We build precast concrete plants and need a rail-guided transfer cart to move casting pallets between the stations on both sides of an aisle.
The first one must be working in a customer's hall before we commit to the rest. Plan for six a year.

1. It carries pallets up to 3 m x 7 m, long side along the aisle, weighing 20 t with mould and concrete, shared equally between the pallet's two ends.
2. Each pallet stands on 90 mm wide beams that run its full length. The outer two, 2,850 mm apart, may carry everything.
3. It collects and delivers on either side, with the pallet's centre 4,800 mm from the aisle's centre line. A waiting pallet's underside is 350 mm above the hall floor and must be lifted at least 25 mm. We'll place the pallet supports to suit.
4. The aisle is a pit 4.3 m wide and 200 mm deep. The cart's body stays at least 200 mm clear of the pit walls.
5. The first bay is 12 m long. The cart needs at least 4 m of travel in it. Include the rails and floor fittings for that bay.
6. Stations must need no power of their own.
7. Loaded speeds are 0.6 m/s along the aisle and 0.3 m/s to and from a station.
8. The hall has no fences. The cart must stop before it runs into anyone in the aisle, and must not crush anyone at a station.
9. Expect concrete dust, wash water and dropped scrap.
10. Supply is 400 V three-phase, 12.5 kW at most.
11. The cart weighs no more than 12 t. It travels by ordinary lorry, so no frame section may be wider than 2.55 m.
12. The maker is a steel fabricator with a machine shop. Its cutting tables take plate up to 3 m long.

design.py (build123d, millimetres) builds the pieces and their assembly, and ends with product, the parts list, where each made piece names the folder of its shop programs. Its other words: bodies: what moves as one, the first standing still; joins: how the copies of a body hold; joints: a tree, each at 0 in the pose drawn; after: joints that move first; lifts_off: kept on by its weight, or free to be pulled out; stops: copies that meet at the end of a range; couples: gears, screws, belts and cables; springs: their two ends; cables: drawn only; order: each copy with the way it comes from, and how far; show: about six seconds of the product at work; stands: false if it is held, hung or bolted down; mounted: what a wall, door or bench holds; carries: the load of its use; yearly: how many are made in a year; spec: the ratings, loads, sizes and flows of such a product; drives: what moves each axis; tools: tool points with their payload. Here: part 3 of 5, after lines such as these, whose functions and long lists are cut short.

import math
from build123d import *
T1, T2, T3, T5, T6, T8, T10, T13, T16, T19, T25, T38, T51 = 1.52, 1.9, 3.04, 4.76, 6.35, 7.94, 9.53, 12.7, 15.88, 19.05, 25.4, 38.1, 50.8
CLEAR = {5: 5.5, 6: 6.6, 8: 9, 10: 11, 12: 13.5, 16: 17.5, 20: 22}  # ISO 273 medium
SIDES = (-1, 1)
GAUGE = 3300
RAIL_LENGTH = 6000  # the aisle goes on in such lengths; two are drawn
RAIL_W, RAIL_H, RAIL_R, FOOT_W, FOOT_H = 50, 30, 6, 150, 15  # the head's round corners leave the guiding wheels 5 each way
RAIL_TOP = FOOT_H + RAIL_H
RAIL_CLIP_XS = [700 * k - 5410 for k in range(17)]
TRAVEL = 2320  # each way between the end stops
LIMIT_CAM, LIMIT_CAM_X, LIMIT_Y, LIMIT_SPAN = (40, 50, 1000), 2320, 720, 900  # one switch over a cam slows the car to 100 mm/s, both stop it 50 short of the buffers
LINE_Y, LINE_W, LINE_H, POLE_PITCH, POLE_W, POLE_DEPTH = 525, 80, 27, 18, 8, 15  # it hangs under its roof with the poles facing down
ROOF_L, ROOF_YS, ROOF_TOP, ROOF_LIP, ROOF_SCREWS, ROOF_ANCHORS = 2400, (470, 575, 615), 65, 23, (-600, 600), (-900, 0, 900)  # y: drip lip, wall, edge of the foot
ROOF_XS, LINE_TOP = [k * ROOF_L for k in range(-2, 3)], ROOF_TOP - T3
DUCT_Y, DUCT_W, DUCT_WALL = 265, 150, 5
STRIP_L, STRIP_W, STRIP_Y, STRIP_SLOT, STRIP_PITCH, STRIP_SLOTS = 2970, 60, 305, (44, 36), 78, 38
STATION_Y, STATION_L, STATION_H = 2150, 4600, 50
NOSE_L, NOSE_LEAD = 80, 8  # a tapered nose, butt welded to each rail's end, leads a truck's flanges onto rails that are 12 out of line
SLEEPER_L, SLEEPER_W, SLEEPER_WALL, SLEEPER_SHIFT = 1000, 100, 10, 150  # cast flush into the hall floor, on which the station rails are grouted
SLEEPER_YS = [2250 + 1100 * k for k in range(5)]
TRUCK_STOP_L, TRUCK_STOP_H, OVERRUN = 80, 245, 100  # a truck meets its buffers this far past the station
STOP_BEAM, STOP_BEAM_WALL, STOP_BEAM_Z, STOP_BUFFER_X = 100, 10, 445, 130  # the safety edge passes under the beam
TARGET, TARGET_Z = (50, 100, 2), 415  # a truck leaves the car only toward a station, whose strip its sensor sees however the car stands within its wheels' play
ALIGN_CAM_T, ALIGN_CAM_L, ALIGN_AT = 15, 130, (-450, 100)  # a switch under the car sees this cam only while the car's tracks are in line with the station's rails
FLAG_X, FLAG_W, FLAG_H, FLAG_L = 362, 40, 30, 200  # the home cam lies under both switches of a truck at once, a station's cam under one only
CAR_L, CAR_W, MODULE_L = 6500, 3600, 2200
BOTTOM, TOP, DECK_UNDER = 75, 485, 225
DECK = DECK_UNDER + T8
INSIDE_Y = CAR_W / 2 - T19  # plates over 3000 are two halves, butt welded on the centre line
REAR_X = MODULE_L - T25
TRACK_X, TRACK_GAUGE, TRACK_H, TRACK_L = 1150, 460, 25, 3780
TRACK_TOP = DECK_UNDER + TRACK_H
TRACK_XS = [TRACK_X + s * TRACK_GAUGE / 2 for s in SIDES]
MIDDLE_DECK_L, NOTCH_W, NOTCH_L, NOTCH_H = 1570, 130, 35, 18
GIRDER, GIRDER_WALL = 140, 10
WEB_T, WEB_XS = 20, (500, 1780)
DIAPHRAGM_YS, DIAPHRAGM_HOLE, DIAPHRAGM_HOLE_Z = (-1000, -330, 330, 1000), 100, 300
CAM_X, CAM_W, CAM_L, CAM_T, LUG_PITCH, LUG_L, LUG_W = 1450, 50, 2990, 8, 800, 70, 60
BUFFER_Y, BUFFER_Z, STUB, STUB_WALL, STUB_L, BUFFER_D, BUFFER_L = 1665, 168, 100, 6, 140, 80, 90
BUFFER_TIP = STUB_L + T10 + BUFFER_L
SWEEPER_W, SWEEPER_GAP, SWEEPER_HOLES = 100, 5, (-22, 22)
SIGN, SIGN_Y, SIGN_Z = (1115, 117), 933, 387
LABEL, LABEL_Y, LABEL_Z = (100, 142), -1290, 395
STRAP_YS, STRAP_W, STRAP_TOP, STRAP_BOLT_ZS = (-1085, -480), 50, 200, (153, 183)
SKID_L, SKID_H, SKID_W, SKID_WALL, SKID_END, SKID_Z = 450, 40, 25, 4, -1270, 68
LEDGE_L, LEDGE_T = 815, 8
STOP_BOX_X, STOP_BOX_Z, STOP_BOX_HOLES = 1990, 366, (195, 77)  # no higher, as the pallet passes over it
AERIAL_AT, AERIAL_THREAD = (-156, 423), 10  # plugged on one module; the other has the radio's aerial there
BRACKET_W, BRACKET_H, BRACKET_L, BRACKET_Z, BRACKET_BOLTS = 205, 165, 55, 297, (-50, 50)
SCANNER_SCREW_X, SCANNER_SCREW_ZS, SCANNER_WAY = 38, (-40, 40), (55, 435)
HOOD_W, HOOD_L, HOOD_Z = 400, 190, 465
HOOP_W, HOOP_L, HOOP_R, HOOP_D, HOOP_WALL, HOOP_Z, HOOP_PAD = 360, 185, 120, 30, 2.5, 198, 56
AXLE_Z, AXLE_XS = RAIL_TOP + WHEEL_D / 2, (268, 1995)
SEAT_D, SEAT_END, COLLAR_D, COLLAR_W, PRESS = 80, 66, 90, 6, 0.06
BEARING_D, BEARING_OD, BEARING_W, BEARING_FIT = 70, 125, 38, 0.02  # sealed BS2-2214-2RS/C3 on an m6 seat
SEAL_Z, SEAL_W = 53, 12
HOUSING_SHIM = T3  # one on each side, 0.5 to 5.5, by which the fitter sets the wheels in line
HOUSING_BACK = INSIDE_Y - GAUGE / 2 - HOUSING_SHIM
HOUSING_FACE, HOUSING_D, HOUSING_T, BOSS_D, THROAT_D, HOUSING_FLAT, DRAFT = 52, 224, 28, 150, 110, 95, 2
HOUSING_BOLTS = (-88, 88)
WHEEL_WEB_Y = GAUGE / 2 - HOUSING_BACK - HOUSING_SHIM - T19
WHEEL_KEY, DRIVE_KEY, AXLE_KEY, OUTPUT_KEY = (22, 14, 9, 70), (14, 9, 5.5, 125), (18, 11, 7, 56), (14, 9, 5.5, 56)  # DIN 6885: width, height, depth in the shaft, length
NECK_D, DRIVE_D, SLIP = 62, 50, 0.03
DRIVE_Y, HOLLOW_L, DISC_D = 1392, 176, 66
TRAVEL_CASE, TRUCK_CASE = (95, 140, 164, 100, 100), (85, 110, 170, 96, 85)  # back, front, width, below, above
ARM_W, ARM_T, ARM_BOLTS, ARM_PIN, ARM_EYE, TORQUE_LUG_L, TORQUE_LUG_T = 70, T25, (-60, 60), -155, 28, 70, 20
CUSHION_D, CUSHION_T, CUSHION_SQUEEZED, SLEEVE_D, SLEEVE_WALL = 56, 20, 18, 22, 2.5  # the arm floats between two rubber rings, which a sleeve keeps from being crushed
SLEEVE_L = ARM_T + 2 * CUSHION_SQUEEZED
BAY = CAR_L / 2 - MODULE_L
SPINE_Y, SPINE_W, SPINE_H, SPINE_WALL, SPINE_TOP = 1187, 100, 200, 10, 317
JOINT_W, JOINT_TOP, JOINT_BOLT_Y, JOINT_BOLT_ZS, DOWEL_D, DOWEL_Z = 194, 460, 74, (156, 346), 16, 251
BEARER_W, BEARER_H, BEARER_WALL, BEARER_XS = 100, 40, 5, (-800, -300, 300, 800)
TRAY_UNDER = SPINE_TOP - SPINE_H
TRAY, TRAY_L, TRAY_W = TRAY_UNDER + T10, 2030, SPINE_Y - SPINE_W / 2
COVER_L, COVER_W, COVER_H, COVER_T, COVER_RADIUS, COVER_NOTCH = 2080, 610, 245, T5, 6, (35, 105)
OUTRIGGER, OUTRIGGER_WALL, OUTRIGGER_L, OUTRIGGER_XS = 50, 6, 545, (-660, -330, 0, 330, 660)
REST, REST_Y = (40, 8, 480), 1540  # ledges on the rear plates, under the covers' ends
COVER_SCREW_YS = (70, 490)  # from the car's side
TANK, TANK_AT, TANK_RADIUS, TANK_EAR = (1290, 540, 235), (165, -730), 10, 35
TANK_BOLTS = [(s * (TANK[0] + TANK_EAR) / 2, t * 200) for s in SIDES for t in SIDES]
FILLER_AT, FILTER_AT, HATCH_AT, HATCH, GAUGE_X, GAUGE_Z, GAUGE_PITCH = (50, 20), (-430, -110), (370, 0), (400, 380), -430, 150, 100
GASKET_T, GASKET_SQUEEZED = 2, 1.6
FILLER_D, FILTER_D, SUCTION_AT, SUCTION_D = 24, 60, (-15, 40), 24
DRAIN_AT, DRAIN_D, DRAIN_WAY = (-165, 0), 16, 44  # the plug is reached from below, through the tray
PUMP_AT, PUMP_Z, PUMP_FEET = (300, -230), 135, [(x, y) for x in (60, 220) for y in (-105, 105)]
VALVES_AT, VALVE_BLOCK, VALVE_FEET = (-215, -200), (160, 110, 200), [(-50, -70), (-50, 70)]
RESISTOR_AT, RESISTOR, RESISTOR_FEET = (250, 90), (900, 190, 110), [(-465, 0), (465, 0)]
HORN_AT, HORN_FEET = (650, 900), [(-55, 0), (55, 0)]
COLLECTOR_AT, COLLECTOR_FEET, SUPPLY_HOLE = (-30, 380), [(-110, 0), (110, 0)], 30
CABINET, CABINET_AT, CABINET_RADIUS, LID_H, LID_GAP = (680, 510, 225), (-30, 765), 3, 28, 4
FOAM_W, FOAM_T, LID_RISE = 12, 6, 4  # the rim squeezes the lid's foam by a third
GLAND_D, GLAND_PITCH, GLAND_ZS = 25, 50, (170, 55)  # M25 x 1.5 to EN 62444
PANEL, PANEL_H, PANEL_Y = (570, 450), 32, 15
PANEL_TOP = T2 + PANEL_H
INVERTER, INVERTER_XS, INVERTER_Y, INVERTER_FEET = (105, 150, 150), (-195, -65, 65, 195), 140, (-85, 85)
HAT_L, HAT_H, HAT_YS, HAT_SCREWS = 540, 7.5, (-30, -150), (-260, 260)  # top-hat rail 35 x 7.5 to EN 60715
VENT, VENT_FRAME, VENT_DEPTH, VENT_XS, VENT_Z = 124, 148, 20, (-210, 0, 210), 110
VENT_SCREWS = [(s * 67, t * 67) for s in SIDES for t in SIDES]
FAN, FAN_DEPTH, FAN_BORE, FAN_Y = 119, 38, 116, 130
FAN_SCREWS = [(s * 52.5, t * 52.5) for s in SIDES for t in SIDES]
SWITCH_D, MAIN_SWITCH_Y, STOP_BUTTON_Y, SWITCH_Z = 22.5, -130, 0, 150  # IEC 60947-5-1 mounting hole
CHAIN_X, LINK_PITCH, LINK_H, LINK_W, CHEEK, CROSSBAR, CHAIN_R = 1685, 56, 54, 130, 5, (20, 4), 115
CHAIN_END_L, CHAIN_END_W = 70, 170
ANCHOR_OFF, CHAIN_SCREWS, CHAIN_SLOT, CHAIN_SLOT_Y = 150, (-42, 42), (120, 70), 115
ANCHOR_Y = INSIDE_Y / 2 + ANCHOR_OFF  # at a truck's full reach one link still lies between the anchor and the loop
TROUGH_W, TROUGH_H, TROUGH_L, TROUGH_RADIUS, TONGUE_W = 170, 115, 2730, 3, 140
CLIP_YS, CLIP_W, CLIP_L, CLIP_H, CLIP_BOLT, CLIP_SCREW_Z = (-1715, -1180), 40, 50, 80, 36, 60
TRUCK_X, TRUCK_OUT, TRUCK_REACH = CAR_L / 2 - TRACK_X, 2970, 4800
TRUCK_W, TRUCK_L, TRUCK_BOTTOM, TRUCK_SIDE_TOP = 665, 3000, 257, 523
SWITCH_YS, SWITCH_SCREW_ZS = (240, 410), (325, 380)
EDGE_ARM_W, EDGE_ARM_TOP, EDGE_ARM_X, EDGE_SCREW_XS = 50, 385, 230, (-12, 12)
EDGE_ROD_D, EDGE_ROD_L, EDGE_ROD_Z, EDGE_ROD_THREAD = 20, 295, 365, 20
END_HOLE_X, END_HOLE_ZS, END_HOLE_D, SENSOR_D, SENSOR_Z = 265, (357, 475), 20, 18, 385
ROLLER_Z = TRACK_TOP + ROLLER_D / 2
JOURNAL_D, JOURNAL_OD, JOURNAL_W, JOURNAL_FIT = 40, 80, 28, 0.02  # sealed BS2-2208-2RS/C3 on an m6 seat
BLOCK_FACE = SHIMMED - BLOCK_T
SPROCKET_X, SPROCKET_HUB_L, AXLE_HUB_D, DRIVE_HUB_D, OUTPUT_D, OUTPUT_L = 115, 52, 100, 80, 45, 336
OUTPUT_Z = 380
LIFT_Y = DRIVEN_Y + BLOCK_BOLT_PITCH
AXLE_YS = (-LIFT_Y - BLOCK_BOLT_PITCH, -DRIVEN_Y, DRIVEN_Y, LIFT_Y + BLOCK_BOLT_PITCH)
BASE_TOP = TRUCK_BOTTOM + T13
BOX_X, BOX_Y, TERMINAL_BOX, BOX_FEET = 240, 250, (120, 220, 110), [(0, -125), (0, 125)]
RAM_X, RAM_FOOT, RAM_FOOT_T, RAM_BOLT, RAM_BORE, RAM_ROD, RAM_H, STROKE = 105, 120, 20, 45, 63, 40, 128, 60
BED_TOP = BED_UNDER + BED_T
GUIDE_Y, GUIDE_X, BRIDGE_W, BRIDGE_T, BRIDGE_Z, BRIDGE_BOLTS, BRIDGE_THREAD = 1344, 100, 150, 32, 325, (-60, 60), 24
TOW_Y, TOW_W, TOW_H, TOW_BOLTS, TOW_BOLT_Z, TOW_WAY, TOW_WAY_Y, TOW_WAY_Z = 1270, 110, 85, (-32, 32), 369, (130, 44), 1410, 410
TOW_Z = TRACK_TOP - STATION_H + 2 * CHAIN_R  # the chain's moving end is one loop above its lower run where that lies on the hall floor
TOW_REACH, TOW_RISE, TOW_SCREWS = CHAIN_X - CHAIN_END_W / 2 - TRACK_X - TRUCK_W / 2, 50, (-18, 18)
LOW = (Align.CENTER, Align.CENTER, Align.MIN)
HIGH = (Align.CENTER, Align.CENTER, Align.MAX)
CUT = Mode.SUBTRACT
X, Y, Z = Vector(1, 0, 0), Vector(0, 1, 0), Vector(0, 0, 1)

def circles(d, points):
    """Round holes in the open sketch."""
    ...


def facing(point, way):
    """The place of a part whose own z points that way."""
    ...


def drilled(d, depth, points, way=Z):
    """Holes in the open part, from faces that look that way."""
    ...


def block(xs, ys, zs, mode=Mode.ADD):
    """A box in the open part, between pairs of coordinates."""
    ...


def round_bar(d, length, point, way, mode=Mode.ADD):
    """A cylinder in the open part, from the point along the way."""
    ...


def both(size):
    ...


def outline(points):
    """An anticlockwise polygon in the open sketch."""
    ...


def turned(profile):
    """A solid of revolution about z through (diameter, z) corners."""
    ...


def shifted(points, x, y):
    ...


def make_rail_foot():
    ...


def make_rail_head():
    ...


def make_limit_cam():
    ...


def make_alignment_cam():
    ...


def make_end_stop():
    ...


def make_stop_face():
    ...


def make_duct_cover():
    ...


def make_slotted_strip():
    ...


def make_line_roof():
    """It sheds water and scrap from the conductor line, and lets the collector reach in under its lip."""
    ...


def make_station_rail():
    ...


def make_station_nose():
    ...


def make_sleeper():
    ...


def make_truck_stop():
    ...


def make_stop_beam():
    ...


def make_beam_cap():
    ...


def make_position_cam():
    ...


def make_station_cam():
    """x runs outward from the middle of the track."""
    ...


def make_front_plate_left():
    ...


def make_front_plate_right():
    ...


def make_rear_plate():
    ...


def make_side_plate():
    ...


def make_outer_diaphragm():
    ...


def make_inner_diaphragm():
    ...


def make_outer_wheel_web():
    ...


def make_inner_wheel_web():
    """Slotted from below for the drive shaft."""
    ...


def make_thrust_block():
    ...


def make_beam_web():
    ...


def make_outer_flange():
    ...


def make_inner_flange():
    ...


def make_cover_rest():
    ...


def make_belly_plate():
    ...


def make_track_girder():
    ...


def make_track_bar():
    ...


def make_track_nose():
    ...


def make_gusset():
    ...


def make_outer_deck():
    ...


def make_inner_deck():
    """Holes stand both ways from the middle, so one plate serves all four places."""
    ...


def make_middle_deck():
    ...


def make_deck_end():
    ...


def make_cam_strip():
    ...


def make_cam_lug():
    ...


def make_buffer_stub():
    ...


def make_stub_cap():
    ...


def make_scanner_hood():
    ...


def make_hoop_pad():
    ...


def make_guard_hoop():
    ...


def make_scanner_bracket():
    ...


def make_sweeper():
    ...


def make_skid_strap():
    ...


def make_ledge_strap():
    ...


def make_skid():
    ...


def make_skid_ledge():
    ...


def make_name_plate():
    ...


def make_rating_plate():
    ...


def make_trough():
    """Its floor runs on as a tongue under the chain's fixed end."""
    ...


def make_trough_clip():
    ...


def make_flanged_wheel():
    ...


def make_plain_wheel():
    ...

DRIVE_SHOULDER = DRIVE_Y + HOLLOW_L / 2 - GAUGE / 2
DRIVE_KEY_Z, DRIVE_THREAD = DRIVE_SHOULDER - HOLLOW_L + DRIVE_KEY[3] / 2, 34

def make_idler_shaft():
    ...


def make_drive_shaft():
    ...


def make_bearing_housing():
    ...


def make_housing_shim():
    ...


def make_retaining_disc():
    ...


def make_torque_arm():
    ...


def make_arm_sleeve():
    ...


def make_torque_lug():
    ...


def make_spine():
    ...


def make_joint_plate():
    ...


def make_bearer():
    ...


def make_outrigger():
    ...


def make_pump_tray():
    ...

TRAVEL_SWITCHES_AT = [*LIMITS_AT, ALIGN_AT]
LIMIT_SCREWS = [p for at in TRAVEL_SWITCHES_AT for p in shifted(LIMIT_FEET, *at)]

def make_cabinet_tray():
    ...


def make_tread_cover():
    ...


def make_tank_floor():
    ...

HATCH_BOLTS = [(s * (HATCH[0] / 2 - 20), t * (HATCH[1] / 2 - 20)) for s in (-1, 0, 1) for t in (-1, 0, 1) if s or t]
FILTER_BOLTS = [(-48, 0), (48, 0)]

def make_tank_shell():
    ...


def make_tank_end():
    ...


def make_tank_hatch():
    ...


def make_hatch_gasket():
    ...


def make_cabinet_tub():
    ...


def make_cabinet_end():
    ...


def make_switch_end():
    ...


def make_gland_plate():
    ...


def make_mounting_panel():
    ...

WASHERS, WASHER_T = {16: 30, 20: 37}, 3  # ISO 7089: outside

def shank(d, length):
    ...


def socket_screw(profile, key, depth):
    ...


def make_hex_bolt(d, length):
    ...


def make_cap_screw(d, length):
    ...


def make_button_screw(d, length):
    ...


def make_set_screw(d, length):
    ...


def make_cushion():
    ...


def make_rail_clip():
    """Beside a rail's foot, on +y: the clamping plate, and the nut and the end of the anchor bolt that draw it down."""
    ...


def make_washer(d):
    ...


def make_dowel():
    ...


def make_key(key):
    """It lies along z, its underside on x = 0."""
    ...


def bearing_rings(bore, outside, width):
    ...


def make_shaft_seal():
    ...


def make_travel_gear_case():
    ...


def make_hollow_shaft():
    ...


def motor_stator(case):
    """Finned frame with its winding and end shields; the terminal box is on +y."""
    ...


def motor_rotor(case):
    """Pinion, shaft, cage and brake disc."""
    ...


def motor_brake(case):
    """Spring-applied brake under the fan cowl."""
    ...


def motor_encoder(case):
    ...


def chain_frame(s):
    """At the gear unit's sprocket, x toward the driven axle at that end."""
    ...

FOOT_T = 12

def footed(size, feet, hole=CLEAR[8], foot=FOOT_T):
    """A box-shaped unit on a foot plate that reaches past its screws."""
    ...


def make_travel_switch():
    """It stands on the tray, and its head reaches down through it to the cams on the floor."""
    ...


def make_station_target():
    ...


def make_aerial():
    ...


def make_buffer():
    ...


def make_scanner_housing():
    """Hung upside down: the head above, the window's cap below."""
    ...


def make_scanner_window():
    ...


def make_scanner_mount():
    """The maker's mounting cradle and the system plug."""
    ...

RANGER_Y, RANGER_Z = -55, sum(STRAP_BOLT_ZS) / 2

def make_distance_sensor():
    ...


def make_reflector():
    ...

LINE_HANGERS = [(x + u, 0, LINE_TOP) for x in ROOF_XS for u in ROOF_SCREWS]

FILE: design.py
def make_conductor_line():
    with BuildPart() as line:
        block(both(2 * RAIL_LENGTH), both(LINE_W), (LINE_TOP - LINE_H, LINE_TOP))
        with Locations((0, 0, LINE_TOP - LINE_H)), GridLocations(0, POLE_PITCH, 1, 4):
            Box(2 * RAIL_LENGTH, POLE_W, POLE_DEPTH, align=LOW, mode=CUT)
        drilled(6, 11, LINE_HANGERS)
    return line.part


def make_collector():
    """An arm hangs from the carrier and reaches in under the line's roof; four sprung carbon shoes press upward from it."""
    reach, (under, over) = LINE_Y - COLLECTOR_AT[1], (12, 26)
    with BuildPart() as collector:
        block(both(260), both(LINE_W), (TRAY_UNDER - 26, TRAY_UNDER))
        block(both(120), (10, LINE_W / 2), (under, TRAY_UNDER))
        block(both(120), (10, reach + LINE_W / 2 - 5), (under, over))
        with Locations((0, reach, over)), GridLocations(0, POLE_PITCH, 1, 4):
            Box(90, POLE_W - 2, LINE_TOP - LINE_H + POLE_DEPTH - over, align=LOW)
        drilled(8, 24, [(*p, TRAY_UNDER) for p in COLLECTOR_FEET])
    return collector.part


STOP_BOX = (150, 90, 60)
STOP_BOX_FEET = [(s * STOP_BOX_HOLES[0] / 2, t * STOP_BOX_HOLES[1] / 2) for s in SIDES for t in SIDES]


def make_stop_box():
    return footed(STOP_BOX, STOP_BOX_FEET, CLEAR[6], 5)


def make_mushroom():
    return turned([(0, 0), (24, 0), (24, 16), (40, 18), (40, 26), (28, 32), (0, 32)])


def make_reset_button():
    return turned([(0, 0), (30, 0), (30, 10), (22, 10), (22, 13), (0, 13)])


def make_jog_switch():
    with BuildPart() as switch:
        Cylinder(15, 12, align=LOW)
        block(both(6), both(28), (12, 28))
    return switch.part


def make_sounder():
    base = footed((80, 80, 70), HORN_FEET)
    with BuildPart() as sounder:
        add(base)
        round_bar(70, 110, (0, 0, 70), Z)
        fillet(sounder.edges().sort_by(Axis.Z)[-1], 20)
    return sounder.part


def make_brake_resistors():
    base = footed(RESISTOR, RESISTOR_FEET)
    with BuildPart() as bank:
        add(base)
        with Locations((0, 0, RESISTOR[2])), GridLocations(0, RESISTOR[1] / 4, 1, 3):
            Box(RESISTOR[0], 6, 12, align=HIGH, mode=CUT)
    return bank.part


def make_pump_unit():
    """Gear pump, bell housing and motor, from -x to +x."""
    with BuildPart() as motor:
        block((-200, -100), both(90), (PUMP_Z - 55, PUMP_Z + 55))
        fillet(motor.edges().filter_by(Axis.X), 20)
        with BuildSketch(Plane.YZ.offset(20)):
            with Locations((0, PUMP_Z)):
                Circle(84)
                with PolarLocations(89, 24):
                    Rectangle(17, 4)
        extrude(amount=240)
        round_bar(250, 35, (-15, 0, PUMP_Z), X)
        round_bar(150, 85, (-100, 0, PUMP_Z), X)
        round_bar(196, 90, (260, 0, PUMP_Z), X)
        block((40, 240), both(240), (0, FOOT_T))
        block((40, 240), both(120), (0, PUMP_Z - 50))
        block((90, 200), (60, 140), (PUMP_Z - 20, PUMP_Z + 60))
        drilled(CLEAR[8], FOOT_T, [(*p, FOOT_T) for p in PUMP_FEET])
        drilled(30, 100, [(x, y, PUMP_Z + 80) for x, y in PUMP_FEET if y > 0])
    return motor.part


def make_valve_block():
    base = footed(VALVE_BLOCK, VALVE_FEET)
    with BuildPart() as valves:
        add(base)
        for x in (0, 52):
            block((x - 22, x + 22), both(70), (VALVE_BLOCK[2], VALVE_BLOCK[2] + 50))
            round_bar(38, 190, (x, -95, VALVE_BLOCK[2] + 27), Y)
    return valves.part


def make_filler():
    return turned([(0, -14), (FILLER_D, -14), (FILLER_D, 0), (50, 0), (50, 15), (82, 15), (82, 55), (70, 64), (0, 64)])


FILTER_HEAD = 45


def make_return_filter():
    blank = turned([(0, -170), (FILTER_D - 2, -170), (FILTER_D - 2, 0), (130, 0), (130, FILTER_HEAD), (66, FILTER_HEAD), (66, 80), (50, 88), (0, 88)])
    with BuildPart() as head:
        add(blank)
        drilled(CLEAR[8], FILTER_HEAD, [(*p, FILTER_HEAD) for p in FILTER_BOLTS])
    return head.part


def make_suction_union():
    """Its strainer stands inside the tank."""
    return turned([(0, -150), (20, -150), (20, -14), (SUCTION_D, -14), (SUCTION_D, 0), (36, 0), (36, 12), (28, 12), (28, 35), (22, 35), (22, 10), (16, 10), (16, -146), (0, -146)])


def make_drain_plug():
    return socket_screw([*shank(DRAIN_D, 8), (DRAIN_D, 0), (22, 0), (22, 5), (0, 5)], 8, 7)


def make_sight_glass():
    with BuildPart() as glass:
        with BuildSketch():
            SlotCenterToCenter(GAUGE_PITCH, 34, rotation=90)
            circles(CLEAR[10], [(0, y) for y in both(GAUGE_PITCH)])
        extrude(amount=20)
    return glass.part


GLAND_L = 32


def make_gland(d):
    bore, flats = d - 8, d + 5
    blank = turned([(bore, -12), (d, -12), (d, 0), (d + 2, 0), (d + 2, GLAND_L - 6), (d - 4, GLAND_L), (bore, GLAND_L)])
    with BuildPart() as gland:
        with BuildSketch(Plane.XY, Plane.XY.offset(14)):
            RegularPolygon(flats / 2, 6, major_radius=False)
            Circle(d / 2 - 2.5, mode=CUT)
        extrude(amount=7)
        add(blank)
    return gland.part


def make_air_grille():
    with BuildPart() as grille:
        with BuildSketch():
            RectangleRounded(VENT_FRAME, VENT_FRAME, 6)
            Rectangle(VENT, VENT, mode=CUT)
        extrude(amount=VENT_DEPTH)
        with Locations((0, 0, VENT_DEPTH)), GridLocations(0, VENT / 14, 1, 13):
            Box(VENT, 3, 8, align=HIGH)
        drilled(5, 16, [(*p, 0) for p in VENT_SCREWS], -Z)
    return grille.part


def make_cabinet_fan():
    """Frame, struts, hub and blades; it draws air in through the wall on z = 0."""
    with BuildPart() as fan:
        with BuildSketch():
            RectangleRounded(FAN, FAN, 6)
            Circle(FAN_BORE / 2, mode=CUT)
        extrude(amount=-FAN_DEPTH)
        Cylinder(22, FAN_DEPTH, align=HIGH)
        with Locations((0, 0, -FAN_DEPTH)), PolarLocations(0, 2, 0, 180):
            Box(FAN, 5, 4, align=LOW)
        with Locations((0, 0, -17)), PolarLocations(37, 5):
            Box(36, 26, 2, rotation=(40, 0, 0))
        drilled(5, 16, [(*p, 0) for p in FAN_SCREWS])
    return fan.part


def make_lid_gasket():
    length, width = CABINET[0] - 4, CABINET[1] + 4
    with BuildPart() as foam:
        with BuildSketch():
            RectangleRounded(length, width, 4)
            Rectangle(length - 2 * FOAM_W, width - 2 * FOAM_W, mode=CUT)
        extrude(amount=-FOAM_T)
    return foam.part


def make_grommet():
    return turned([(6, 3), (END_HOLE_D + 8, 3), (END_HOLE_D + 8, 0), (END_HOLE_D, 0), (END_HOLE_D, -T13), (END_HOLE_D + 3, -T13), (END_HOLE_D - 2, -T13 - 2), (6, -T13 - 2)])


def make_inverter():
    """The power stage stands on its finned heat sink."""
    base = footed(INVERTER, [(0, y) for y in INVERTER_FEET], CLEAR[5], 6)
    with BuildPart() as inverter:
        add(base)
        with Locations((0, 0, 8)), GridLocations(8.5, 0, 11, 1):
            Box(6, INVERTER[1], 70, align=LOW, mode=CUT)
    return inverter.part


def make_hat_rail():
    with BuildPart() as rail:
        with BuildSketch(Plane.YZ):
            half = [(13.5, 0), (13.5, HAT_H - 1), (17.5, HAT_H - 1), (17.5, HAT_H), (12.5, HAT_H), (12.5, 1)]
            outline(half + [(-y, z) for y, z in half[::-1]])
        extrude(amount=HAT_L / 2, both=True)
        drilled(CLEAR[5], 1, [(x, 0, 1) for x in HAT_SCREWS])
    return rail.part


def make_rail_unit(width, depth=90, height=100):
    """A housing that clips over the top-hat rail."""
    with BuildPart() as unit:
        with BuildSketch(Plane.YZ):
            half = [(17.5, HAT_H), (17.5, HAT_H - 1), (16.9, HAT_H - 1), (18.5, 3), (19.5, 3), (19.5, HAT_H), (depth / 2, HAT_H), (depth / 2, HAT_H + 0.7 * height), (depth / 4, HAT_H + 0.7 * height), (depth / 4, HAT_H + height)]
            outline(half + [(-y, z) for y, z in half[::-1]])
        extrude(amount=width / 2, both=True)
    return unit.part


def make_switch_body():
    with BuildPart() as body:
        Box(60, 70, 50, align=HIGH)
        drilled(22, 18, [(0, 0, 0)])
    return body.part


def make_switch_handle():
    with BuildPart() as handle:
        Box(66, 66, 8, align=LOW)
        round_bar(50, 10, (0, 0, 8), Z)
        block(both(12), both(56), (8, 36))
        round_bar(22, 16, (0, 0, 0), -Z)
    return handle.part


def make_stop_button():
    return turned([(0, -16), (22, -16), (22, 0), (30, 0), (30, 16), (40, 18), (40, 26), (28, 32), (0, 32)])


CHAIN_Z, CHAIN_TOW_Z, CHAIN_TOW_Y, LOOP_Y = DECK + T2 + LINK_H / 2, TOW_Z + LINK_H / 2, TRUCK_OUT + TOW_Y, 35
CHAIN_SAG = [(360, 450), (900, 386), (1600, 314), (2300, 280), (2900, 292), (3600, 355)]
LINKS_ON_CAR, LINK_INSIDE = 52, LINK_W - 4 * CHEEK


def chain_line():
    """The middle of the energy chain as (y, z), from the fixed end over the loop to the truck."""
    with BuildLine() as run:
        Line((ANCHOR_Y - CHAIN_END_L / 2, CHAIN_Z), (LOOP_Y, CHAIN_Z))
        ThreePointArc((LOOP_Y, CHAIN_Z), (LOOP_Y - CHAIN_R, CHAIN_Z + CHAIN_R), (LOOP_Y, CHAIN_Z + 2 * CHAIN_R))
        Spline((LOOP_Y, CHAIN_Z + 2 * CHAIN_R), *CHAIN_SAG, (CHAIN_TOW_Y - CHAIN_END_L / 2, CHAIN_TOW_Z), tangents=((1, 0), (1, 0.15)))
    return run.wire()


CHAIN_LINE = chain_line()
LINKS = round(CHAIN_LINE.length / LINK_PITCH)


def chain_links(first, last):
    """Inner and outer links in turn, each with two cheeks and two crossbars."""
    pins = [CHAIN_LINE @ (k / LINKS) for k in range(first, last + 1)]
    links = [Location((a + b) / 2, math.degrees(math.atan2((b - a).Y, (b - a).X))) for a, b in zip(pins, pins[1:])]
    with BuildPart() as chain:
        for outer in (0, 1):
            inside = LINK_INSIDE / 2 + outer * CHEEK
            with BuildSketch(Plane.YZ.offset(inside), Plane.YZ.offset(-inside - CHEEK)):
                with Locations(*links[(first + outer) % 2::2]):
                    SlotCenterToCenter(LINK_PITCH - 2, LINK_H - 1)
            extrude(amount=CHEEK)
        with BuildSketch(Plane.YZ):
            with Locations(*links), GridLocations(0, LINK_H - 2 - CROSSBAR[1], 1, 2):
                Rectangle(*CROSSBAR)
        extrude(amount=LINK_W / 2 - CHEEK / 2, both=True)
    return chain.part


def make_chain_loop():
    """The fixed end, the lower run, the loop and the start of the upper run."""
    links, ends, floor = chain_links(0, LINKS_ON_CAR), (ANCHOR_Y - CHAIN_END_L / 2, ANCHOR_Y + CHAIN_END_L / 2), CHAIN_Z - LINK_H / 2
    with BuildPart() as chain:
        block(both(LINK_W), ends, (floor, floor + LINK_H))
        block(both(LINK_INSIDE), ends, (floor + CROSSBAR[1], floor + LINK_H), CUT)
        drilled(CLEAR[6], CROSSBAR[1], [(x, ANCHOR_Y, floor + CROSSBAR[1]) for x in CHAIN_SCREWS])
        add(links)
    return chain.part


def make_chain_run():
    """The rest of the upper run and the moving end, which is tapped on both sides."""
    links = chain_links(LINKS_ON_CAR, LINKS)
    with BuildPart() as chain:
        with Locations((0, CHAIN_TOW_Y, CHAIN_TOW_Z)):
            Box(CHAIN_END_W, CHAIN_END_L, LINK_H)
            Box(LINK_INSIDE, CHAIN_END_L, LINK_H - 2 * CROSSBAR[1], mode=CUT)
        add(links)
        for s in SIDES:
            drilled(8, 22, [(s * CHAIN_END_W / 2, CHAIN_TOW_Y + y, CHAIN_TOW_Z) for y in TOW_SCREWS], X * s)
    return chain.part

# ---- Places

TURN, FLIP, ALONG_X = Rot(0, 0, 180), Rot(180, 0, 0), Rot(0, 0, -90)
HALVES = (Location(), TURN)
MODULES = [turn * Pos(-CAR_L / 2, 0, 0) for turn in HALVES]
TRUCKS = [Pos(s * TRUCK_X, TRUCK_OUT, 0) for s in SIDES]
TRACKS = [(s * TRUCK_X, t) for s in SIDES for t in SIDES]
RAIL_ENDS = [Pos(s * RAIL_LENGTH / 2, 0, 0) for s in SIDES]
STATION_JOINTS = [Pos(x + u, 0, TRACK_TOP - STATION_H) * HALVES[t < 0] * Pos(0, STATION_Y + NOSE_L, 0) for x, t in TRACKS for u in both(TRACK_GAUGE)]


def wheel_frame(x, s):
    return Plane((x, s * GAUGE / 2, AXLE_Z), x_dir=Z, z_dir=Y * s).location


def on_face(y, z, out=0):
    """Upright on a module's end face."""
    return Plane((-out, y, z), x_dir=-Y, z_dir=-X).location


WHEELS = [module * wheel_frame(x, s) for module in MODULES for x in AXLE_XS for s in SIDES]
GUIDING, DRIVEN = (0, 2, 5, 7), (2, 3, 6, 7)  # both inner axles drive and brake, so that a dip in a rail never unloads them all
BEARINGS = [wheel * end for wheel in WHEELS for end in (Location(), FLIP)]
DRIVE_SEATS = [module * Pos(AXLE_XS[1], s * DRIVE_Y, AXLE_Z) for module in MODULES for s in SIDES]
GEARMOTORS = [seat * turn for seat, turn in zip(DRIVE_SEATS, (FLIP, Location()) * 2)]
ARMS = [seat * Pos(0, 0, -TRAVEL_CASE[3]) for seat in DRIVE_SEATS]
ARM_EYES = [arm * Pos(ARM_PIN, 0, CUSHION_SQUEEZED) * FLIP for arm in ARMS]
BUFFERS = [module * on_face(s * BUFFER_Y, BUFFER_Z) for module in MODULES for s in SIDES]
SWEEPERS = [module * Pos(T38, s * BUFFER_Y, BUFFER_Z) for module in MODULES for s in SIDES]
CLIPS = [Pos(0, y, 0) * module * Pos(CHAIN_X - TROUGH_W / 2, 0, DECK) for module in MODULES for y in CLIP_YS]
CHAINS = [Pos(s * (CAR_L / 2 - CHAIN_X), 0, 0) for s in SIDES]
STOP_BOXES = [facing((s * (CAR_L / 2 - STOP_BOX_X), t * CAR_W / 2, STOP_BOX_Z), Y * t) for s, t in ((-1, 1), (1, 1), (1, -1))]
JOINTS = [turn * Pos(T25 / 2 - BAY, s * SPINE_Y, 0) for turn in HALVES for s in SIDES]
COVERS = [turn * Pos(0, CAR_W / 2, SPINE_TOP + COVER_T) for turn in HALVES]
ON_TANK, ON_PUMP, ON_VALVES, ON_CABINET, ON_RESISTOR, ON_HORN = (Pos(*at, TRAY) for at in (TANK_AT, PUMP_AT, VALVES_AT, CABINET_AT, RESISTOR_AT, HORN_AT))
TANK_TOP, ON_PANEL = ON_TANK * Pos(0, 0, TANK[2]), ON_CABINET * Pos(0, 0, PANEL_TOP)
SIGHT_GLASS = ON_TANK * facing((GAUGE_X, -TANK[1] / 2, GAUGE_Z), -Y)
SWITCHES = [ON_CABINET * facing((CABINET[0] / 2, y, SWITCH_Z), X) for y in (MAIN_SWITCH_Y, STOP_BUTTON_Y)]
VENTS = [ON_CABINET * facing((x, CABINET[1] / 2, VENT_Z), Y) for x in VENT_XS]
INLET = ON_CABINET * facing((CABINET[0] / 2, FAN_Y, VENT_Z), X)
RAIL_UNITS = {"Main breaker": (225, 54), "Safety contactor": (171, 45), "Pump starter": (73, 45), "Power supply": (15, 60), "Controller": (-75, 110), "Safety controller": (-168, 68), "Radio link": (-226, 40)}  # x, width
TRUCK_ENDS = [truck * turn * Pos(0, -TRUCK_L / 2, 0) for truck in TRUCKS for turn in HALVES]
AXLES = [truck * Pos(-math.copysign(SPROCKET_X, y), y, ROLLER_Z) * chain_frame(math.copysign(1, y)) for truck in TRUCKS for y in AXLE_YS]
INNER_AXLES = (1, 2, 5, 6)
AXLE_HUBS = AXLES + [AXLES[k] * Pos(0, 0, SPROCKET_X) for k in INNER_AXLES]
EDGE_RODS = [end * facing((s * EDGE_ARM_X, 0, EDGE_ROD_Z), Y) for end in TRUCK_ENDS for s in SIDES]
STATIONS = [Pos(x, 0, 0) * turn for x in both(2 * TRUCK_X) for turn in HALVES[::-1]]
STOP_Y = TRUCK_REACH + OVERRUN + TRUCK_L / 2 + BUFFER_L
OUTBOARD = [Pos(s * TRUCK_X, 0, 0) * turn for s, turn in zip(SIDES, HALVES[::-1])]
AXLE_ENDS = [axle * end for axle in AXLES for end in (Location(), FLIP)]
BLOCKS = [truck * Plane((s * math.copysign(BLOCK_FACE, y), y, ROLLER_Z), x_dir=Y * -s * math.copysign(1, y), z_dir=X * -s * math.copysign(1, y)).location for truck in TRUCKS for y in AXLE_YS for s in (1, -1)]
TRUCK_DRIVES = [truck * Pos(0, 0, OUTPUT_Z) * ALONG_X for truck in TRUCKS]
PINIONS = [truck * Pos(0, 0, OUTPUT_Z) * chain_frame(s) for truck in TRUCKS for s in SIDES]
RAMS = [truck * Pos(0, t * LIFT_Y, BED_TOP) * turn * Pos(RAM_X, 0, 0) for truck in TRUCKS for t in SIDES for turn in HALVES]
BRIDGES = [truck * Pos(0, t * GUIDE_Y, BRIDGE_Z) for truck in TRUCKS for t in SIDES]
GUIDES = [bridge * Pos(s * GUIDE_X, 0, 0) for bridge in BRIDGES for s in SIDES]
TOWS = [truck * Pos(0, TOW_Y, TOW_Z) * turn * Pos(TRUCK_W / 2, 0, 0) for truck, turn in zip(TRUCKS, HALVES)]
LIMIT_SWITCHES = [truck * Pos(0, y, 0) * turn * Pos(TRUCK_W / 2, 0, 0) for truck, turn in zip(TRUCKS, HALVES[::-1]) for y in SWITCH_YS]
UPRIGHT = Rot(90, 0, 0)
STOP_FACES = [Pos(0, s * GAUGE / 2, 0) * turn * Pos(CAR_L / 2 + BUFFER_TIP + TRAVEL + T25, 0, 0) for s in SIDES for turn in HALVES[::-1]]
ON_LID = ON_CABINET * Pos(0, 0, CABINET[2] + LID_RISE)
EARTHS = [ON_PANEL * Pos(-255, -95, 0), ON_LID * Pos(-300, -190, 0) * FLIP, ON_CABINET * facing((CABINET[0] / 2, -200, 50), X), Pos(420, CABINET_AT[1] - 200, TRAY),
          *[Pos(s * (BAY - 90), 900, TRAY) for s in SIDES], *[facing((s * BAY, 900, TRAY + 50), X * -s) for s in SIDES], *[truck * Pos(BOX_X + 50, 70, BASE_TOP) for truck in TRUCKS]]


def spread(part, places):
    return [at * part for at in places]


def on_modules(part, *places):
    return [module * at * part for module in MODULES for at in places]


def on_trucks(part, *places):
    return [truck * at * part for truck in TRUCKS for at in places]


def screwed(screw, places, points, z):
    return [at * Pos(*p, z) * screw for at in places for p in points]


def on_rail(name, count=1):
    x, width = RAIL_UNITS[name]
    return spread(make_rail_unit(width), [ON_PANEL * Pos(x - k * (width + 4), HAT_YS[0], 0) for k in range(count)])


if __name__ == "__main__":
    car_rings, truck_rings = bearing_rings(BEARING_D, BEARING_OD, BEARING_W), bearing_rings(JOURNAL_D, JOURNAL_OD, JOURNAL_W)
    rating_plate, set_screw, buffer, retaining_disc = make_rating_plate(), make_set_screw(8, 12), make_buffer(), make_retaining_disc()
    assembly = Compound(children=[
        *spread(make_rail_foot(), [end * Pos(0, s * GAUGE / 2, 0) * ALONG_X for s in SIDES for end in RAIL_ENDS]),  # Rail foot
        *spread(make_rail_head(), [end * Pos(0, s * GAUGE / 2, FOOT_H) * ALONG_X for s in SIDES for end in RAIL_ENDS]),  # Rail head
        *spread(make_rail_clip(), [Pos(x, s * GAUGE / 2, 0) * turn for s in SIDES for turn in HALVES for x in RAIL_CLIP_XS]),  # Rail clip
        *spread(make_end_stop(), [at * Pos(0, 0, RAIL_TOP) for at in STOP_FACES]),  # End stop
        *spread(make_stop_face(), [at * on_face(0, BUFFER_Z) for at in STOP_FACES]),  # Stop face
        *spread(make_limit_cam(), [Pos(s * LIMIT_CAM_X, LIMIT_Y, 0) * ALONG_X for s in SIDES]),  # Limit cam
        *spread(make_line_roof(), [Pos(x, 0, 0) for x in ROOF_XS]),  # Line roof
        Pos(0, LINE_Y, 0) * make_conductor_line(),  # Conductor line-1
        *spread(make_button_screw(6, 12), [Pos(x, LINE_Y, ROOF_TOP) for x, _, _ in LINE_HANGERS]),  # Line screw

        *spread(make_duct_cover(), [end * Pos(0, DUCT_Y, RAIL_TOP) * FLIP for end in RAIL_ENDS]),  # Duct cover
        *spread(make_slotted_strip(), [end * Pos(s * RAIL_LENGTH / 4, STRIP_Y, RAIL_TOP) for end in RAIL_ENDS for s in SIDES]),  # Slotted strip
        Pos(ALIGN_AT[0], DUCT_Y - (DUCT_W + ALIGN_CAM_L) / 2, 0) * make_alignment_cam(),  # Alignment cam-1
        Pos(RAIL_LENGTH + 10, -STRAP_YS[1] - RANGER_Y, 0) * make_reflector(),  # Reflector-1
        *spread(make_sleeper(), [Pos(x - math.copysign(SLEEPER_SHIFT, x), t * y, 0) * Rot(0, 0, 90 * t) for x, t in TRACKS for y in SLEEPER_YS]),  # Sleeper
        *spread(make_station_rail(), [at * Pos(0, (STATION_L - NOSE_L) / 2, 0) for at in STATION_JOINTS]),  # Station rail
        *spread(make_station_nose(), [at * TURN for at in STATION_JOINTS]),  # Station nose
        *spread(make_truck_stop(), [Pos(x + u, t * (STOP_Y + STOP_BEAM + TRUCK_STOP_L / 2) + TRUCK_STOP_L / 2, TRACK_TOP + TRUCK_STOP_H / 2) * UPRIGHT for x, t in TRACKS for u in both(TRACK_GAUGE)]),  # Truck stop
        *spread(make_stop_beam(), [at * Pos(0, STOP_Y + STOP_BEAM / 2, STOP_BEAM_Z - STOP_BEAM / 2) * ALONG_X for at in STATIONS]),  # Stop beam
        *spread(make_beam_cap(), [at * facing((s * (TRACK_GAUGE + RAIL_W) / 2, STOP_Y + STOP_BEAM / 2, STOP_BEAM_Z), X * s) for at in STATIONS for s in SIDES]),  # Beam cap
        *spread(buffer, [at * facing((s * STOP_BUFFER_X, STOP_Y, STOP_BEAM_Z), -Y) for at in STATIONS for s in SIDES]),  # Stop buffer
        *spread(make_station_target(), [at * facing((0, STOP_Y, TARGET_Z), -Y) for at in STATIONS]),  # Station target
        *spread(make_station_cam(), [Pos(0, t * TRUCK_REACH + y, 0) * at for at in OUTBOARD for t, y in zip(SIDES, SWITCH_YS)]),  # Station cam
        *spread(make_position_cam(), [Pos(0, sum(SWITCH_YS) / 2, DECK) * at * Pos(FLAG_X, 0, 0) for at in OUTBOARD]),  # Position cam

        *on_modules(make_belly_plate(), *[Pos(0, y, DECK_UNDER - GIRDER) for y in both(INSIDE_Y)]),  # Belly plate
        *on_modules(make_beam_web(), *[Pos(x + WEB_T / 2, 0, BOTTOM) for x in WEB_XS]),  # Beam web
        *on_modules(make_track_girder(), *[Pos(x, 0, DECK_UNDER - GIRDER) for x in TRACK_XS]),  # Track girder
        *on_modules(make_outer_flange(), Pos((T38 + WEB_XS[0]) / 2, 0, BOTTOM)),  # Outer flange
        *on_modules(make_inner_flange(), Pos(0, 0, BOTTOM)),  # Inner flange
        *on_modules(make_front_plate_left(), Location()),  # Front plate left
        *on_modules(make_front_plate_right(), Pos(T38, 0, 0) * TURN),  # Front plate right
        *on_modules(make_rear_plate(), Pos(MODULE_L, 0, 0) * TURN, Pos(REAR_X, 0, 0)),  # Rear plate
        *on_modules(make_outer_diaphragm(), *[Pos(0, y, 0) for y in DIAPHRAGM_YS]),  # Outer diaphragm
        *on_modules(make_inner_diaphragm(), *[Pos(0, y, 0) for y in DIAPHRAGM_YS]),  # Inner diaphragm
        *on_modules(make_outer_wheel_web(), *[Pos(0, s * (WHEEL_WEB_Y + T19 / 2), 0) for s in SIDES]),  # Outer wheel web
        *on_modules(make_inner_wheel_web(), *[Pos(0, s * (WHEEL_WEB_Y + T19 / 2), 0) for s in SIDES]),  # Inner wheel web
        *on_modules(make_side_plate(), *[Pos(0, s * (INSIDE_Y + T19 / 2), 0) for s in SIDES]),  # Side plate
        *spread(make_thrust_block(), [at * Pos(HOUSING_FLAT, 0, HOUSING_BACK + HOUSING_SHIM - HOUSING_T / 2) * Rot(0, 90, 0) for at in BEARINGS]),  # Thrust block
        *spread(make_torque_lug(), [arm * Pos(WEB_XS[1] + WEB_T + TORQUE_LUG_L / 2 - AXLE_XS[1], 0, CUSHION_SQUEEZED) for arm in ARMS]),  # Torque lug
        *on_modules(make_cover_rest(), *[Pos(MODULE_L + REST[0] / 2, s * REST_Y, SPINE_TOP - REST[1]) for s in SIDES]),  # Cover rest
        *on_modules(make_gusset(), *[Pos(x, 0, DECK_UNDER) * turn * Pos(0, CAR_W / 2, 0) for x in TRACK_XS for turn in HALVES[::-1]]),  # Gusset
        *on_modules(make_track_bar(), *[Pos(x, 0, DECK_UNDER) for x in TRACK_XS]),  # Track bar
        *on_modules(make_track_nose(), *[Pos(x, 0, DECK_UNDER) * turn * Pos(0, TRACK_L / 2 - NOSE_L, 0) for x in TRACK_XS for turn in HALVES[::-1]]),  # Track nose
        *on_modules(make_outer_deck(), *[Pos(0, y, 0) for y in both(INSIDE_Y)]),  # Outer deck
        *on_modules(make_inner_deck(), *[Pos(0, y, 0) for y in both(INSIDE_Y)]),  # Inner deck
        *on_modules(make_middle_deck(), *[Pos(TRACK_X, y, DECK_UNDER) for y in both(MIDDLE_DECK_L)]),  # Middle deck
        *on_modules(make_deck_end(), *[Pos(TRACK_X, 0, DECK_UNDER) * turn * Pos(0, INSIDE_Y, 0) for turn in HALVES[::-1]]),  # Deck end
        *on_modules(make_cam_lug(), *[Pos(CAM_X, k * LUG_PITCH, DECK) for k in (-1, 0, 1)]),  # Cam lug
        *on_modules(make_cam_strip(), Pos(CAM_X + (LUG_L - CAM_W) / 2, 0, DECK + CAM_T)),  # Cam strip
        *spread(make_buffer_stub(), [at * Pos(0, STUB / 2, STUB_L / 2) * UPRIGHT for at in BUFFERS]),  # Buffer stub
        *spread(make_stub_cap(), [at * Pos(0, 0, STUB_L) for at in BUFFERS]),  # Stub cap
        *on_modules(make_scanner_hood(), Pos(0, 0, HOOD_Z)),  # Scanner hood
        *on_modules(make_hoop_pad(), *[on_face(y, HOOP_Z) for y in both(HOOP_W)]),  # Hoop pad
        *on_modules(make_guard_hoop(), Pos(-T13, 0, HOOP_Z)),  # Guard hoop

        *spread(make_flanged_wheel(), [WHEELS[k] for k in GUIDING]),  # Flanged wheel
        *spread(make_plain_wheel(), [at for k, at in enumerate(WHEELS) if k not in GUIDING]),  # Plain wheel
        *spread(make_drive_shaft(), [WHEELS[k] for k in DRIVEN]),  # Drive shaft
        *spread(make_idler_shaft(), [at for k, at in enumerate(WHEELS) if k not in DRIVEN]),  # Idler shaft
        *spread(make_key(WHEEL_KEY), [at * Pos(SEAT_D / 2 - WHEEL_KEY[2], 0, 0) for at in WHEELS]),  # Wheel key
        *spread(make_shaft_seal(), [at * Pos(0, 0, SEAL_Z) for at in BEARINGS]),  # Shaft seal
        *spread(car_rings[0], [at * Pos(0, 0, SEAT_END) for at in BEARINGS]),  # Wheel bearing inner
        *spread(car_rings[1], [at * Pos(0, 0, SEAT_END) for at in BEARINGS]),  # Wheel bearing outer
        *spread(make_bearing_housing(), BEARINGS),  # Bearing housing
        *spread(make_housing_shim(), [at * Pos(0, 0, HOUSING_BACK) * ALONG_X for at in BEARINGS]),  # Housing shim
        *screwed(make_washer(16), BEARINGS, [(0, y) for y in HOUSING_BOLTS], HOUSING_BACK + HOUSING_SHIM + T19),  # Housing washer
        *screwed(make_hex_bolt(16, 50), BEARINGS, [(0, y) for y in HOUSING_BOLTS], HOUSING_BACK + HOUSING_SHIM + T19 + WASHER_T),  # Housing bolt
        *spread(make_key(DRIVE_KEY), [WHEELS[k] * Pos(DRIVE_D / 2 - DRIVE_KEY[2], 0, DRIVE_KEY_Z) for k in DRIVEN]),  # Drive key
        *spread(make_travel_gear_case(), GEARMOTORS),  # Travel gear case
        *spread(make_hollow_shaft(), [WHEELS[k] * Pos(0, 0, DRIVE_SHOULDER - HOLLOW_L / 2) for k in DRIVEN]),  # Hollow shaft
        *spread(motor_stator(TRAVEL_CASE), GEARMOTORS),  # Travel stator
        *spread(motor_rotor(TRAVEL_CASE), GEARMOTORS),  # Travel rotor
        *spread(motor_brake(TRAVEL_CASE), GEARMOTORS),  # Travel brake
        *spread(motor_encoder(TRAVEL_CASE), GEARMOTORS),  # Travel encoder
        *spread(retaining_disc, [WHEELS[k] * Pos(0, 0, DRIVE_SHOULDER - HOLLOW_L) * FLIP for k in DRIVEN]),  # Retaining disc
        *spread(make_hex_bolt(16, 40), [WHEELS[k] * Pos(0, 0, DRIVE_SHOULDER - HOLLOW_L - T8) * FLIP for k in DRIVEN]),  # Retaining bolt
        *spread(make_torque_arm(), ARMS),  # Torque arm
        *screwed(make_hex_bolt(12, 45), [at * FLIP for at in ARMS], [(x, 0) for x in ARM_BOLTS], ARM_T),  # Arm bolt
        *spread(make_arm_sleeve(), ARM_EYES),  # Arm sleeve
        *spread(make_cushion(), [at * Pos(0, 0, z) for at in ARM_EYES for z in (CUSHION_SQUEEZED / 2, SLEEVE_L - CUSHION_SQUEEZED / 2)]),  # Arm cushion
        *spread(retaining_disc, [at * Pos(0, 0, SLEEVE_L) for at in ARM_EYES]),  # Retaining disc
        *spread(make_hex_bolt(16, 90), [at * Pos(0, 0, SLEEVE_L + T8) for at in ARM_EYES]),  # Lug bolt

        *spread(make_sweeper(), SWEEPERS),  # Sweeper
        *spread(make_hex_bolt(8, 25), [at * facing((T6, y, 0), X) for at in SWEEPERS for y in SWEEPER_HOLES]),  # Sweeper bolt
        *spread(buffer, [at * Pos(0, 0, STUB_L + T10) for at in BUFFERS]),  # Buffer
        *on_modules(make_scanner_bracket(), Pos(0, 0, BRACKET_Z)),  # Scanner bracket
        *on_modules(make_hex_bolt(8, 25), *[on_face(y, BRACKET_Z, T5) for y in BRACKET_BOLTS]),  # Bracket bolt
        *on_modules(make_scanner_mount(), Location()),  # Scanner mount
        *on_modules(make_scanner_housing(), Location()),  # Scanner housing
        *on_modules(make_scanner_window(), Location()),  # Scanner window
        *on_modules(make_button_screw(8, 16), *[facing((-SCANNER_SCREW_X, s * BRACKET_W / 2, BRACKET_Z + z), Y * s) for s in SIDES for z in SCANNER_SCREW_ZS]),  # Scanner screw
        *on_modules(make_skid_strap(), on_face(STRAP_YS[0], STRAP_TOP)),  # Skid strap
        *on_modules(make_ledge_strap(), on_face(STRAP_YS[1], STRAP_TOP)),  # Ledge strap
        *on_modules(make_skid(), Pos(-T6, SKID_END + SKID_L / 2, SKID_Z) * Rot(0, -90, 0) * ALONG_X),  # Skid
        *on_modules(make_skid_ledge(), Pos(-T6 - SKID_W / 2, SKID_END + LEDGE_L / 2, SKID_Z + SKID_H / 2)),  # Skid ledge
        *spread(make_hex_bolt(8, 25), [module * on_face(y, z, T6) for module, ys in zip(MODULES, (STRAP_YS, STRAP_YS[:1])) for y in ys for z in STRAP_BOLT_ZS]),  # Strap bolt
        MODULES[1] * Pos(-T6, STRAP_YS[1], RANGER_Z) * make_distance_sensor(),  # Distance sensor-1
        *spread(make_hex_bolt(8, 35), [MODULES[1] * on_face(STRAP_YS[1], z, T6 + FOOT_T) for z in STRAP_BOLT_ZS]),  # Sensor bolt
        MODULES[0] * on_face(*AERIAL_AT) * make_button_screw(AERIAL_THREAD, 12),  # Blanking screw-1
        MODULES[1] * on_face(*AERIAL_AT) * make_aerial(),  # Aerial-1
        *on_modules(make_name_plate(), on_face(SIGN_Y, SIGN_Z)),  # Name plate
        *on_modules(rating_plate, on_face(LABEL_Y, LABEL_Z)),  # Rating plate
        *spread(make_trough(), [at * Pos(0, -CAR_W / 2, DECK) for at in CHAINS]),  # Trough
        *spread(make_trough_clip(), CLIPS),  # Trough clip
        *screwed(make_hex_bolt(6, 16), CLIPS, [(-CLIP_BOLT, 0)], T6),  # Clip bolt
        *spread(make_button_screw(6, 8), [at * facing((T2, 0, CLIP_SCREW_Z), X) for at in CLIPS]),  # Clip screw
        *spread(make_stop_box(), STOP_BOXES),  # Stop box
        *spread(make_mushroom(), [at * Pos(0, 0, STOP_BOX[2]) for at in STOP_BOXES]),  # Stop mushroom
        *screwed(make_reset_button(), STOP_BOXES, [(-STOP_BOX[0] / 3, 0)], STOP_BOX[2]),  # Reset button
        *screwed(make_jog_switch(), STOP_BOXES, [(STOP_BOX[0] / 3, 0)], STOP_BOX[2]),  # Jog switch
        *screwed(make_cap_screw(6, 16), STOP_BOXES, STOP_BOX_FEET, 5),  # Stop box screw

        *spread(make_bearer(), [Pos(x, 0, TRAY_UNDER - BEARER_H) for x in BEARER_XS]),  # Bearer
        *spread(make_spine(), [Pos(0, s * SPINE_Y, TRAY_UNDER) * ALONG_X for s in SIDES]),  # Spine
        *spread(make_joint_plate(), JOINTS),  # Joint plate
        Pos(0, -TRAY_W / 2, TRAY_UNDER) * make_pump_tray(),  # Pump tray-1
        Pos(0, TRAY_W / 2, TRAY_UNDER) * make_cabinet_tray(),  # Cabinet tray-1
        *spread(make_outrigger(), [turn * Pos(x + OUTRIGGER / 2, SPINE_Y + (SPINE_W + OUTRIGGER_L) / 2, SPINE_TOP) * Rot(0, 180, 0) for turn in HALVES for x in OUTRIGGER_XS]),  # Outrigger
        *spread(make_washer(20), [at * facing((T25 / 2, s * JOINT_BOLT_Y, z), X) for at in JOINTS for s in SIDES for z in JOINT_BOLT_ZS]),  # Joint washer
        *spread(make_hex_bolt(20, 50), [at * facing((T25 / 2 + WASHER_T, s * JOINT_BOLT_Y, z), X) for at in JOINTS for s in SIDES for z in JOINT_BOLT_ZS]),  # Joint bolt
        *spread(make_dowel(), [at * facing((T25 / 2, s * JOINT_BOLT_Y, DOWEL_Z), -X) for at in JOINTS for s in SIDES]),  # Joint dowel
        *spread(make_tread_cover(), COVERS),  # Tread cover
        *screwed(make_button_screw(6, 12), COVERS, [(x, -y) for x in OUTRIGGER_XS for y in COVER_SCREW_YS], 0),  # Cover screw
        Pos(*COLLECTOR_AT) * make_collector(),  # Collector-1
        *screwed(make_hex_bolt(8, 30), [Pos(*COLLECTOR_AT)], COLLECTOR_FEET, TRAY),  # Collector bolt

        ON_TANK * make_tank_floor(),  # Tank floor-1
        ON_TANK * make_tank_shell(),  # Tank shell-1
        *spread(make_tank_end(), [ON_TANK * facing((s * (TANK[0] / 2 - T5), 0, T8), X) for s in SIDES]),  # Tank end
        *screwed(make_hex_bolt(8, 16), [ON_TANK], TANK_BOLTS, T8),  # Tank bolt
        TANK_TOP * Pos(*HATCH_AT) * make_hatch_gasket(),  # Hatch gasket-1
        TANK_TOP * Pos(*HATCH_AT, GASKET_SQUEEZED) * make_tank_hatch(),  # Tank hatch-1
        *screwed(make_button_screw(8, 16), [TANK_TOP * Pos(*HATCH_AT)], HATCH_BOLTS, GASKET_SQUEEZED + T6),  # Hatch screw
        TANK_TOP * Pos(*FILLER_AT) * make_filler(),  # Filler-1
        TANK_TOP * Pos(*FILTER_AT) * make_return_filter(),  # Return filter-1
        *screwed(make_cap_screw(8, 55), [TANK_TOP * Pos(*FILTER_AT)], FILTER_BOLTS, FILTER_HEAD),  # Filter screw
        SIGHT_GLASS * make_sight_glass(),  # Sight glass-1
        *screwed(make_hex_bolt(10, 30), [SIGHT_GLASS], [(0, y) for y in both(GAUGE_PITCH)], 20),  # Glass bolt
        ON_TANK * facing((SUCTION_AT[0], TANK[1] / 2, SUCTION_AT[1]), Y) * make_suction_union(),  # Suction union-1
        ON_TANK * Pos(*DRAIN_AT) * FLIP * make_drain_plug(),  # Drain plug-1
        ON_PUMP * make_pump_unit(),  # Pump unit-1
        ON_VALVES * make_valve_block(),  # Valve block-1
        ON_RESISTOR * make_brake_resistors(),  # Brake resistors-1
        ON_HORN * make_sounder(),  # Sounder-1
        *spread(make_travel_switch(), [Pos(*at, TRAY) for at in TRAVEL_SWITCHES_AT]),  # Travel switch
        *screwed(make_cap_screw(8, 20), [Pos(0, 0, TRAY)], shifted(PUMP_FEET, *PUMP_AT) + shifted(VALVE_FEET, *VALVES_AT) + shifted(RESISTOR_FEET, *RESISTOR_AT) + shifted(HORN_FEET, *HORN_AT) + LIMIT_SCREWS, FOOT_T),  # Tray screw

        ON_CABINET * make_cabinet_tub(),  # Cabinet tub-1
        ON_CABINET * Plane(((T5 - CABINET[0]) / 2, 0, CABINET[2]), x_dir=-Y, z_dir=X).location * make_cabinet_end(),  # Cabinet end-1
        ON_CABINET * Plane(((CABINET[0] - T5) / 2, 0, CABINET[2]), x_dir=-Y, z_dir=X).location * make_switch_end(),  # Switch end-1
        ON_CABINET * facing((0, T2 + T5 - CABINET[1] / 2, sum(GLAND_ZS) / 2), -Y) * make_gland_plate(),  # Gland plate-1
        ON_CABINET * Pos(0, PANEL_Y, T2) * make_mounting_panel(),  # Mounting panel-1
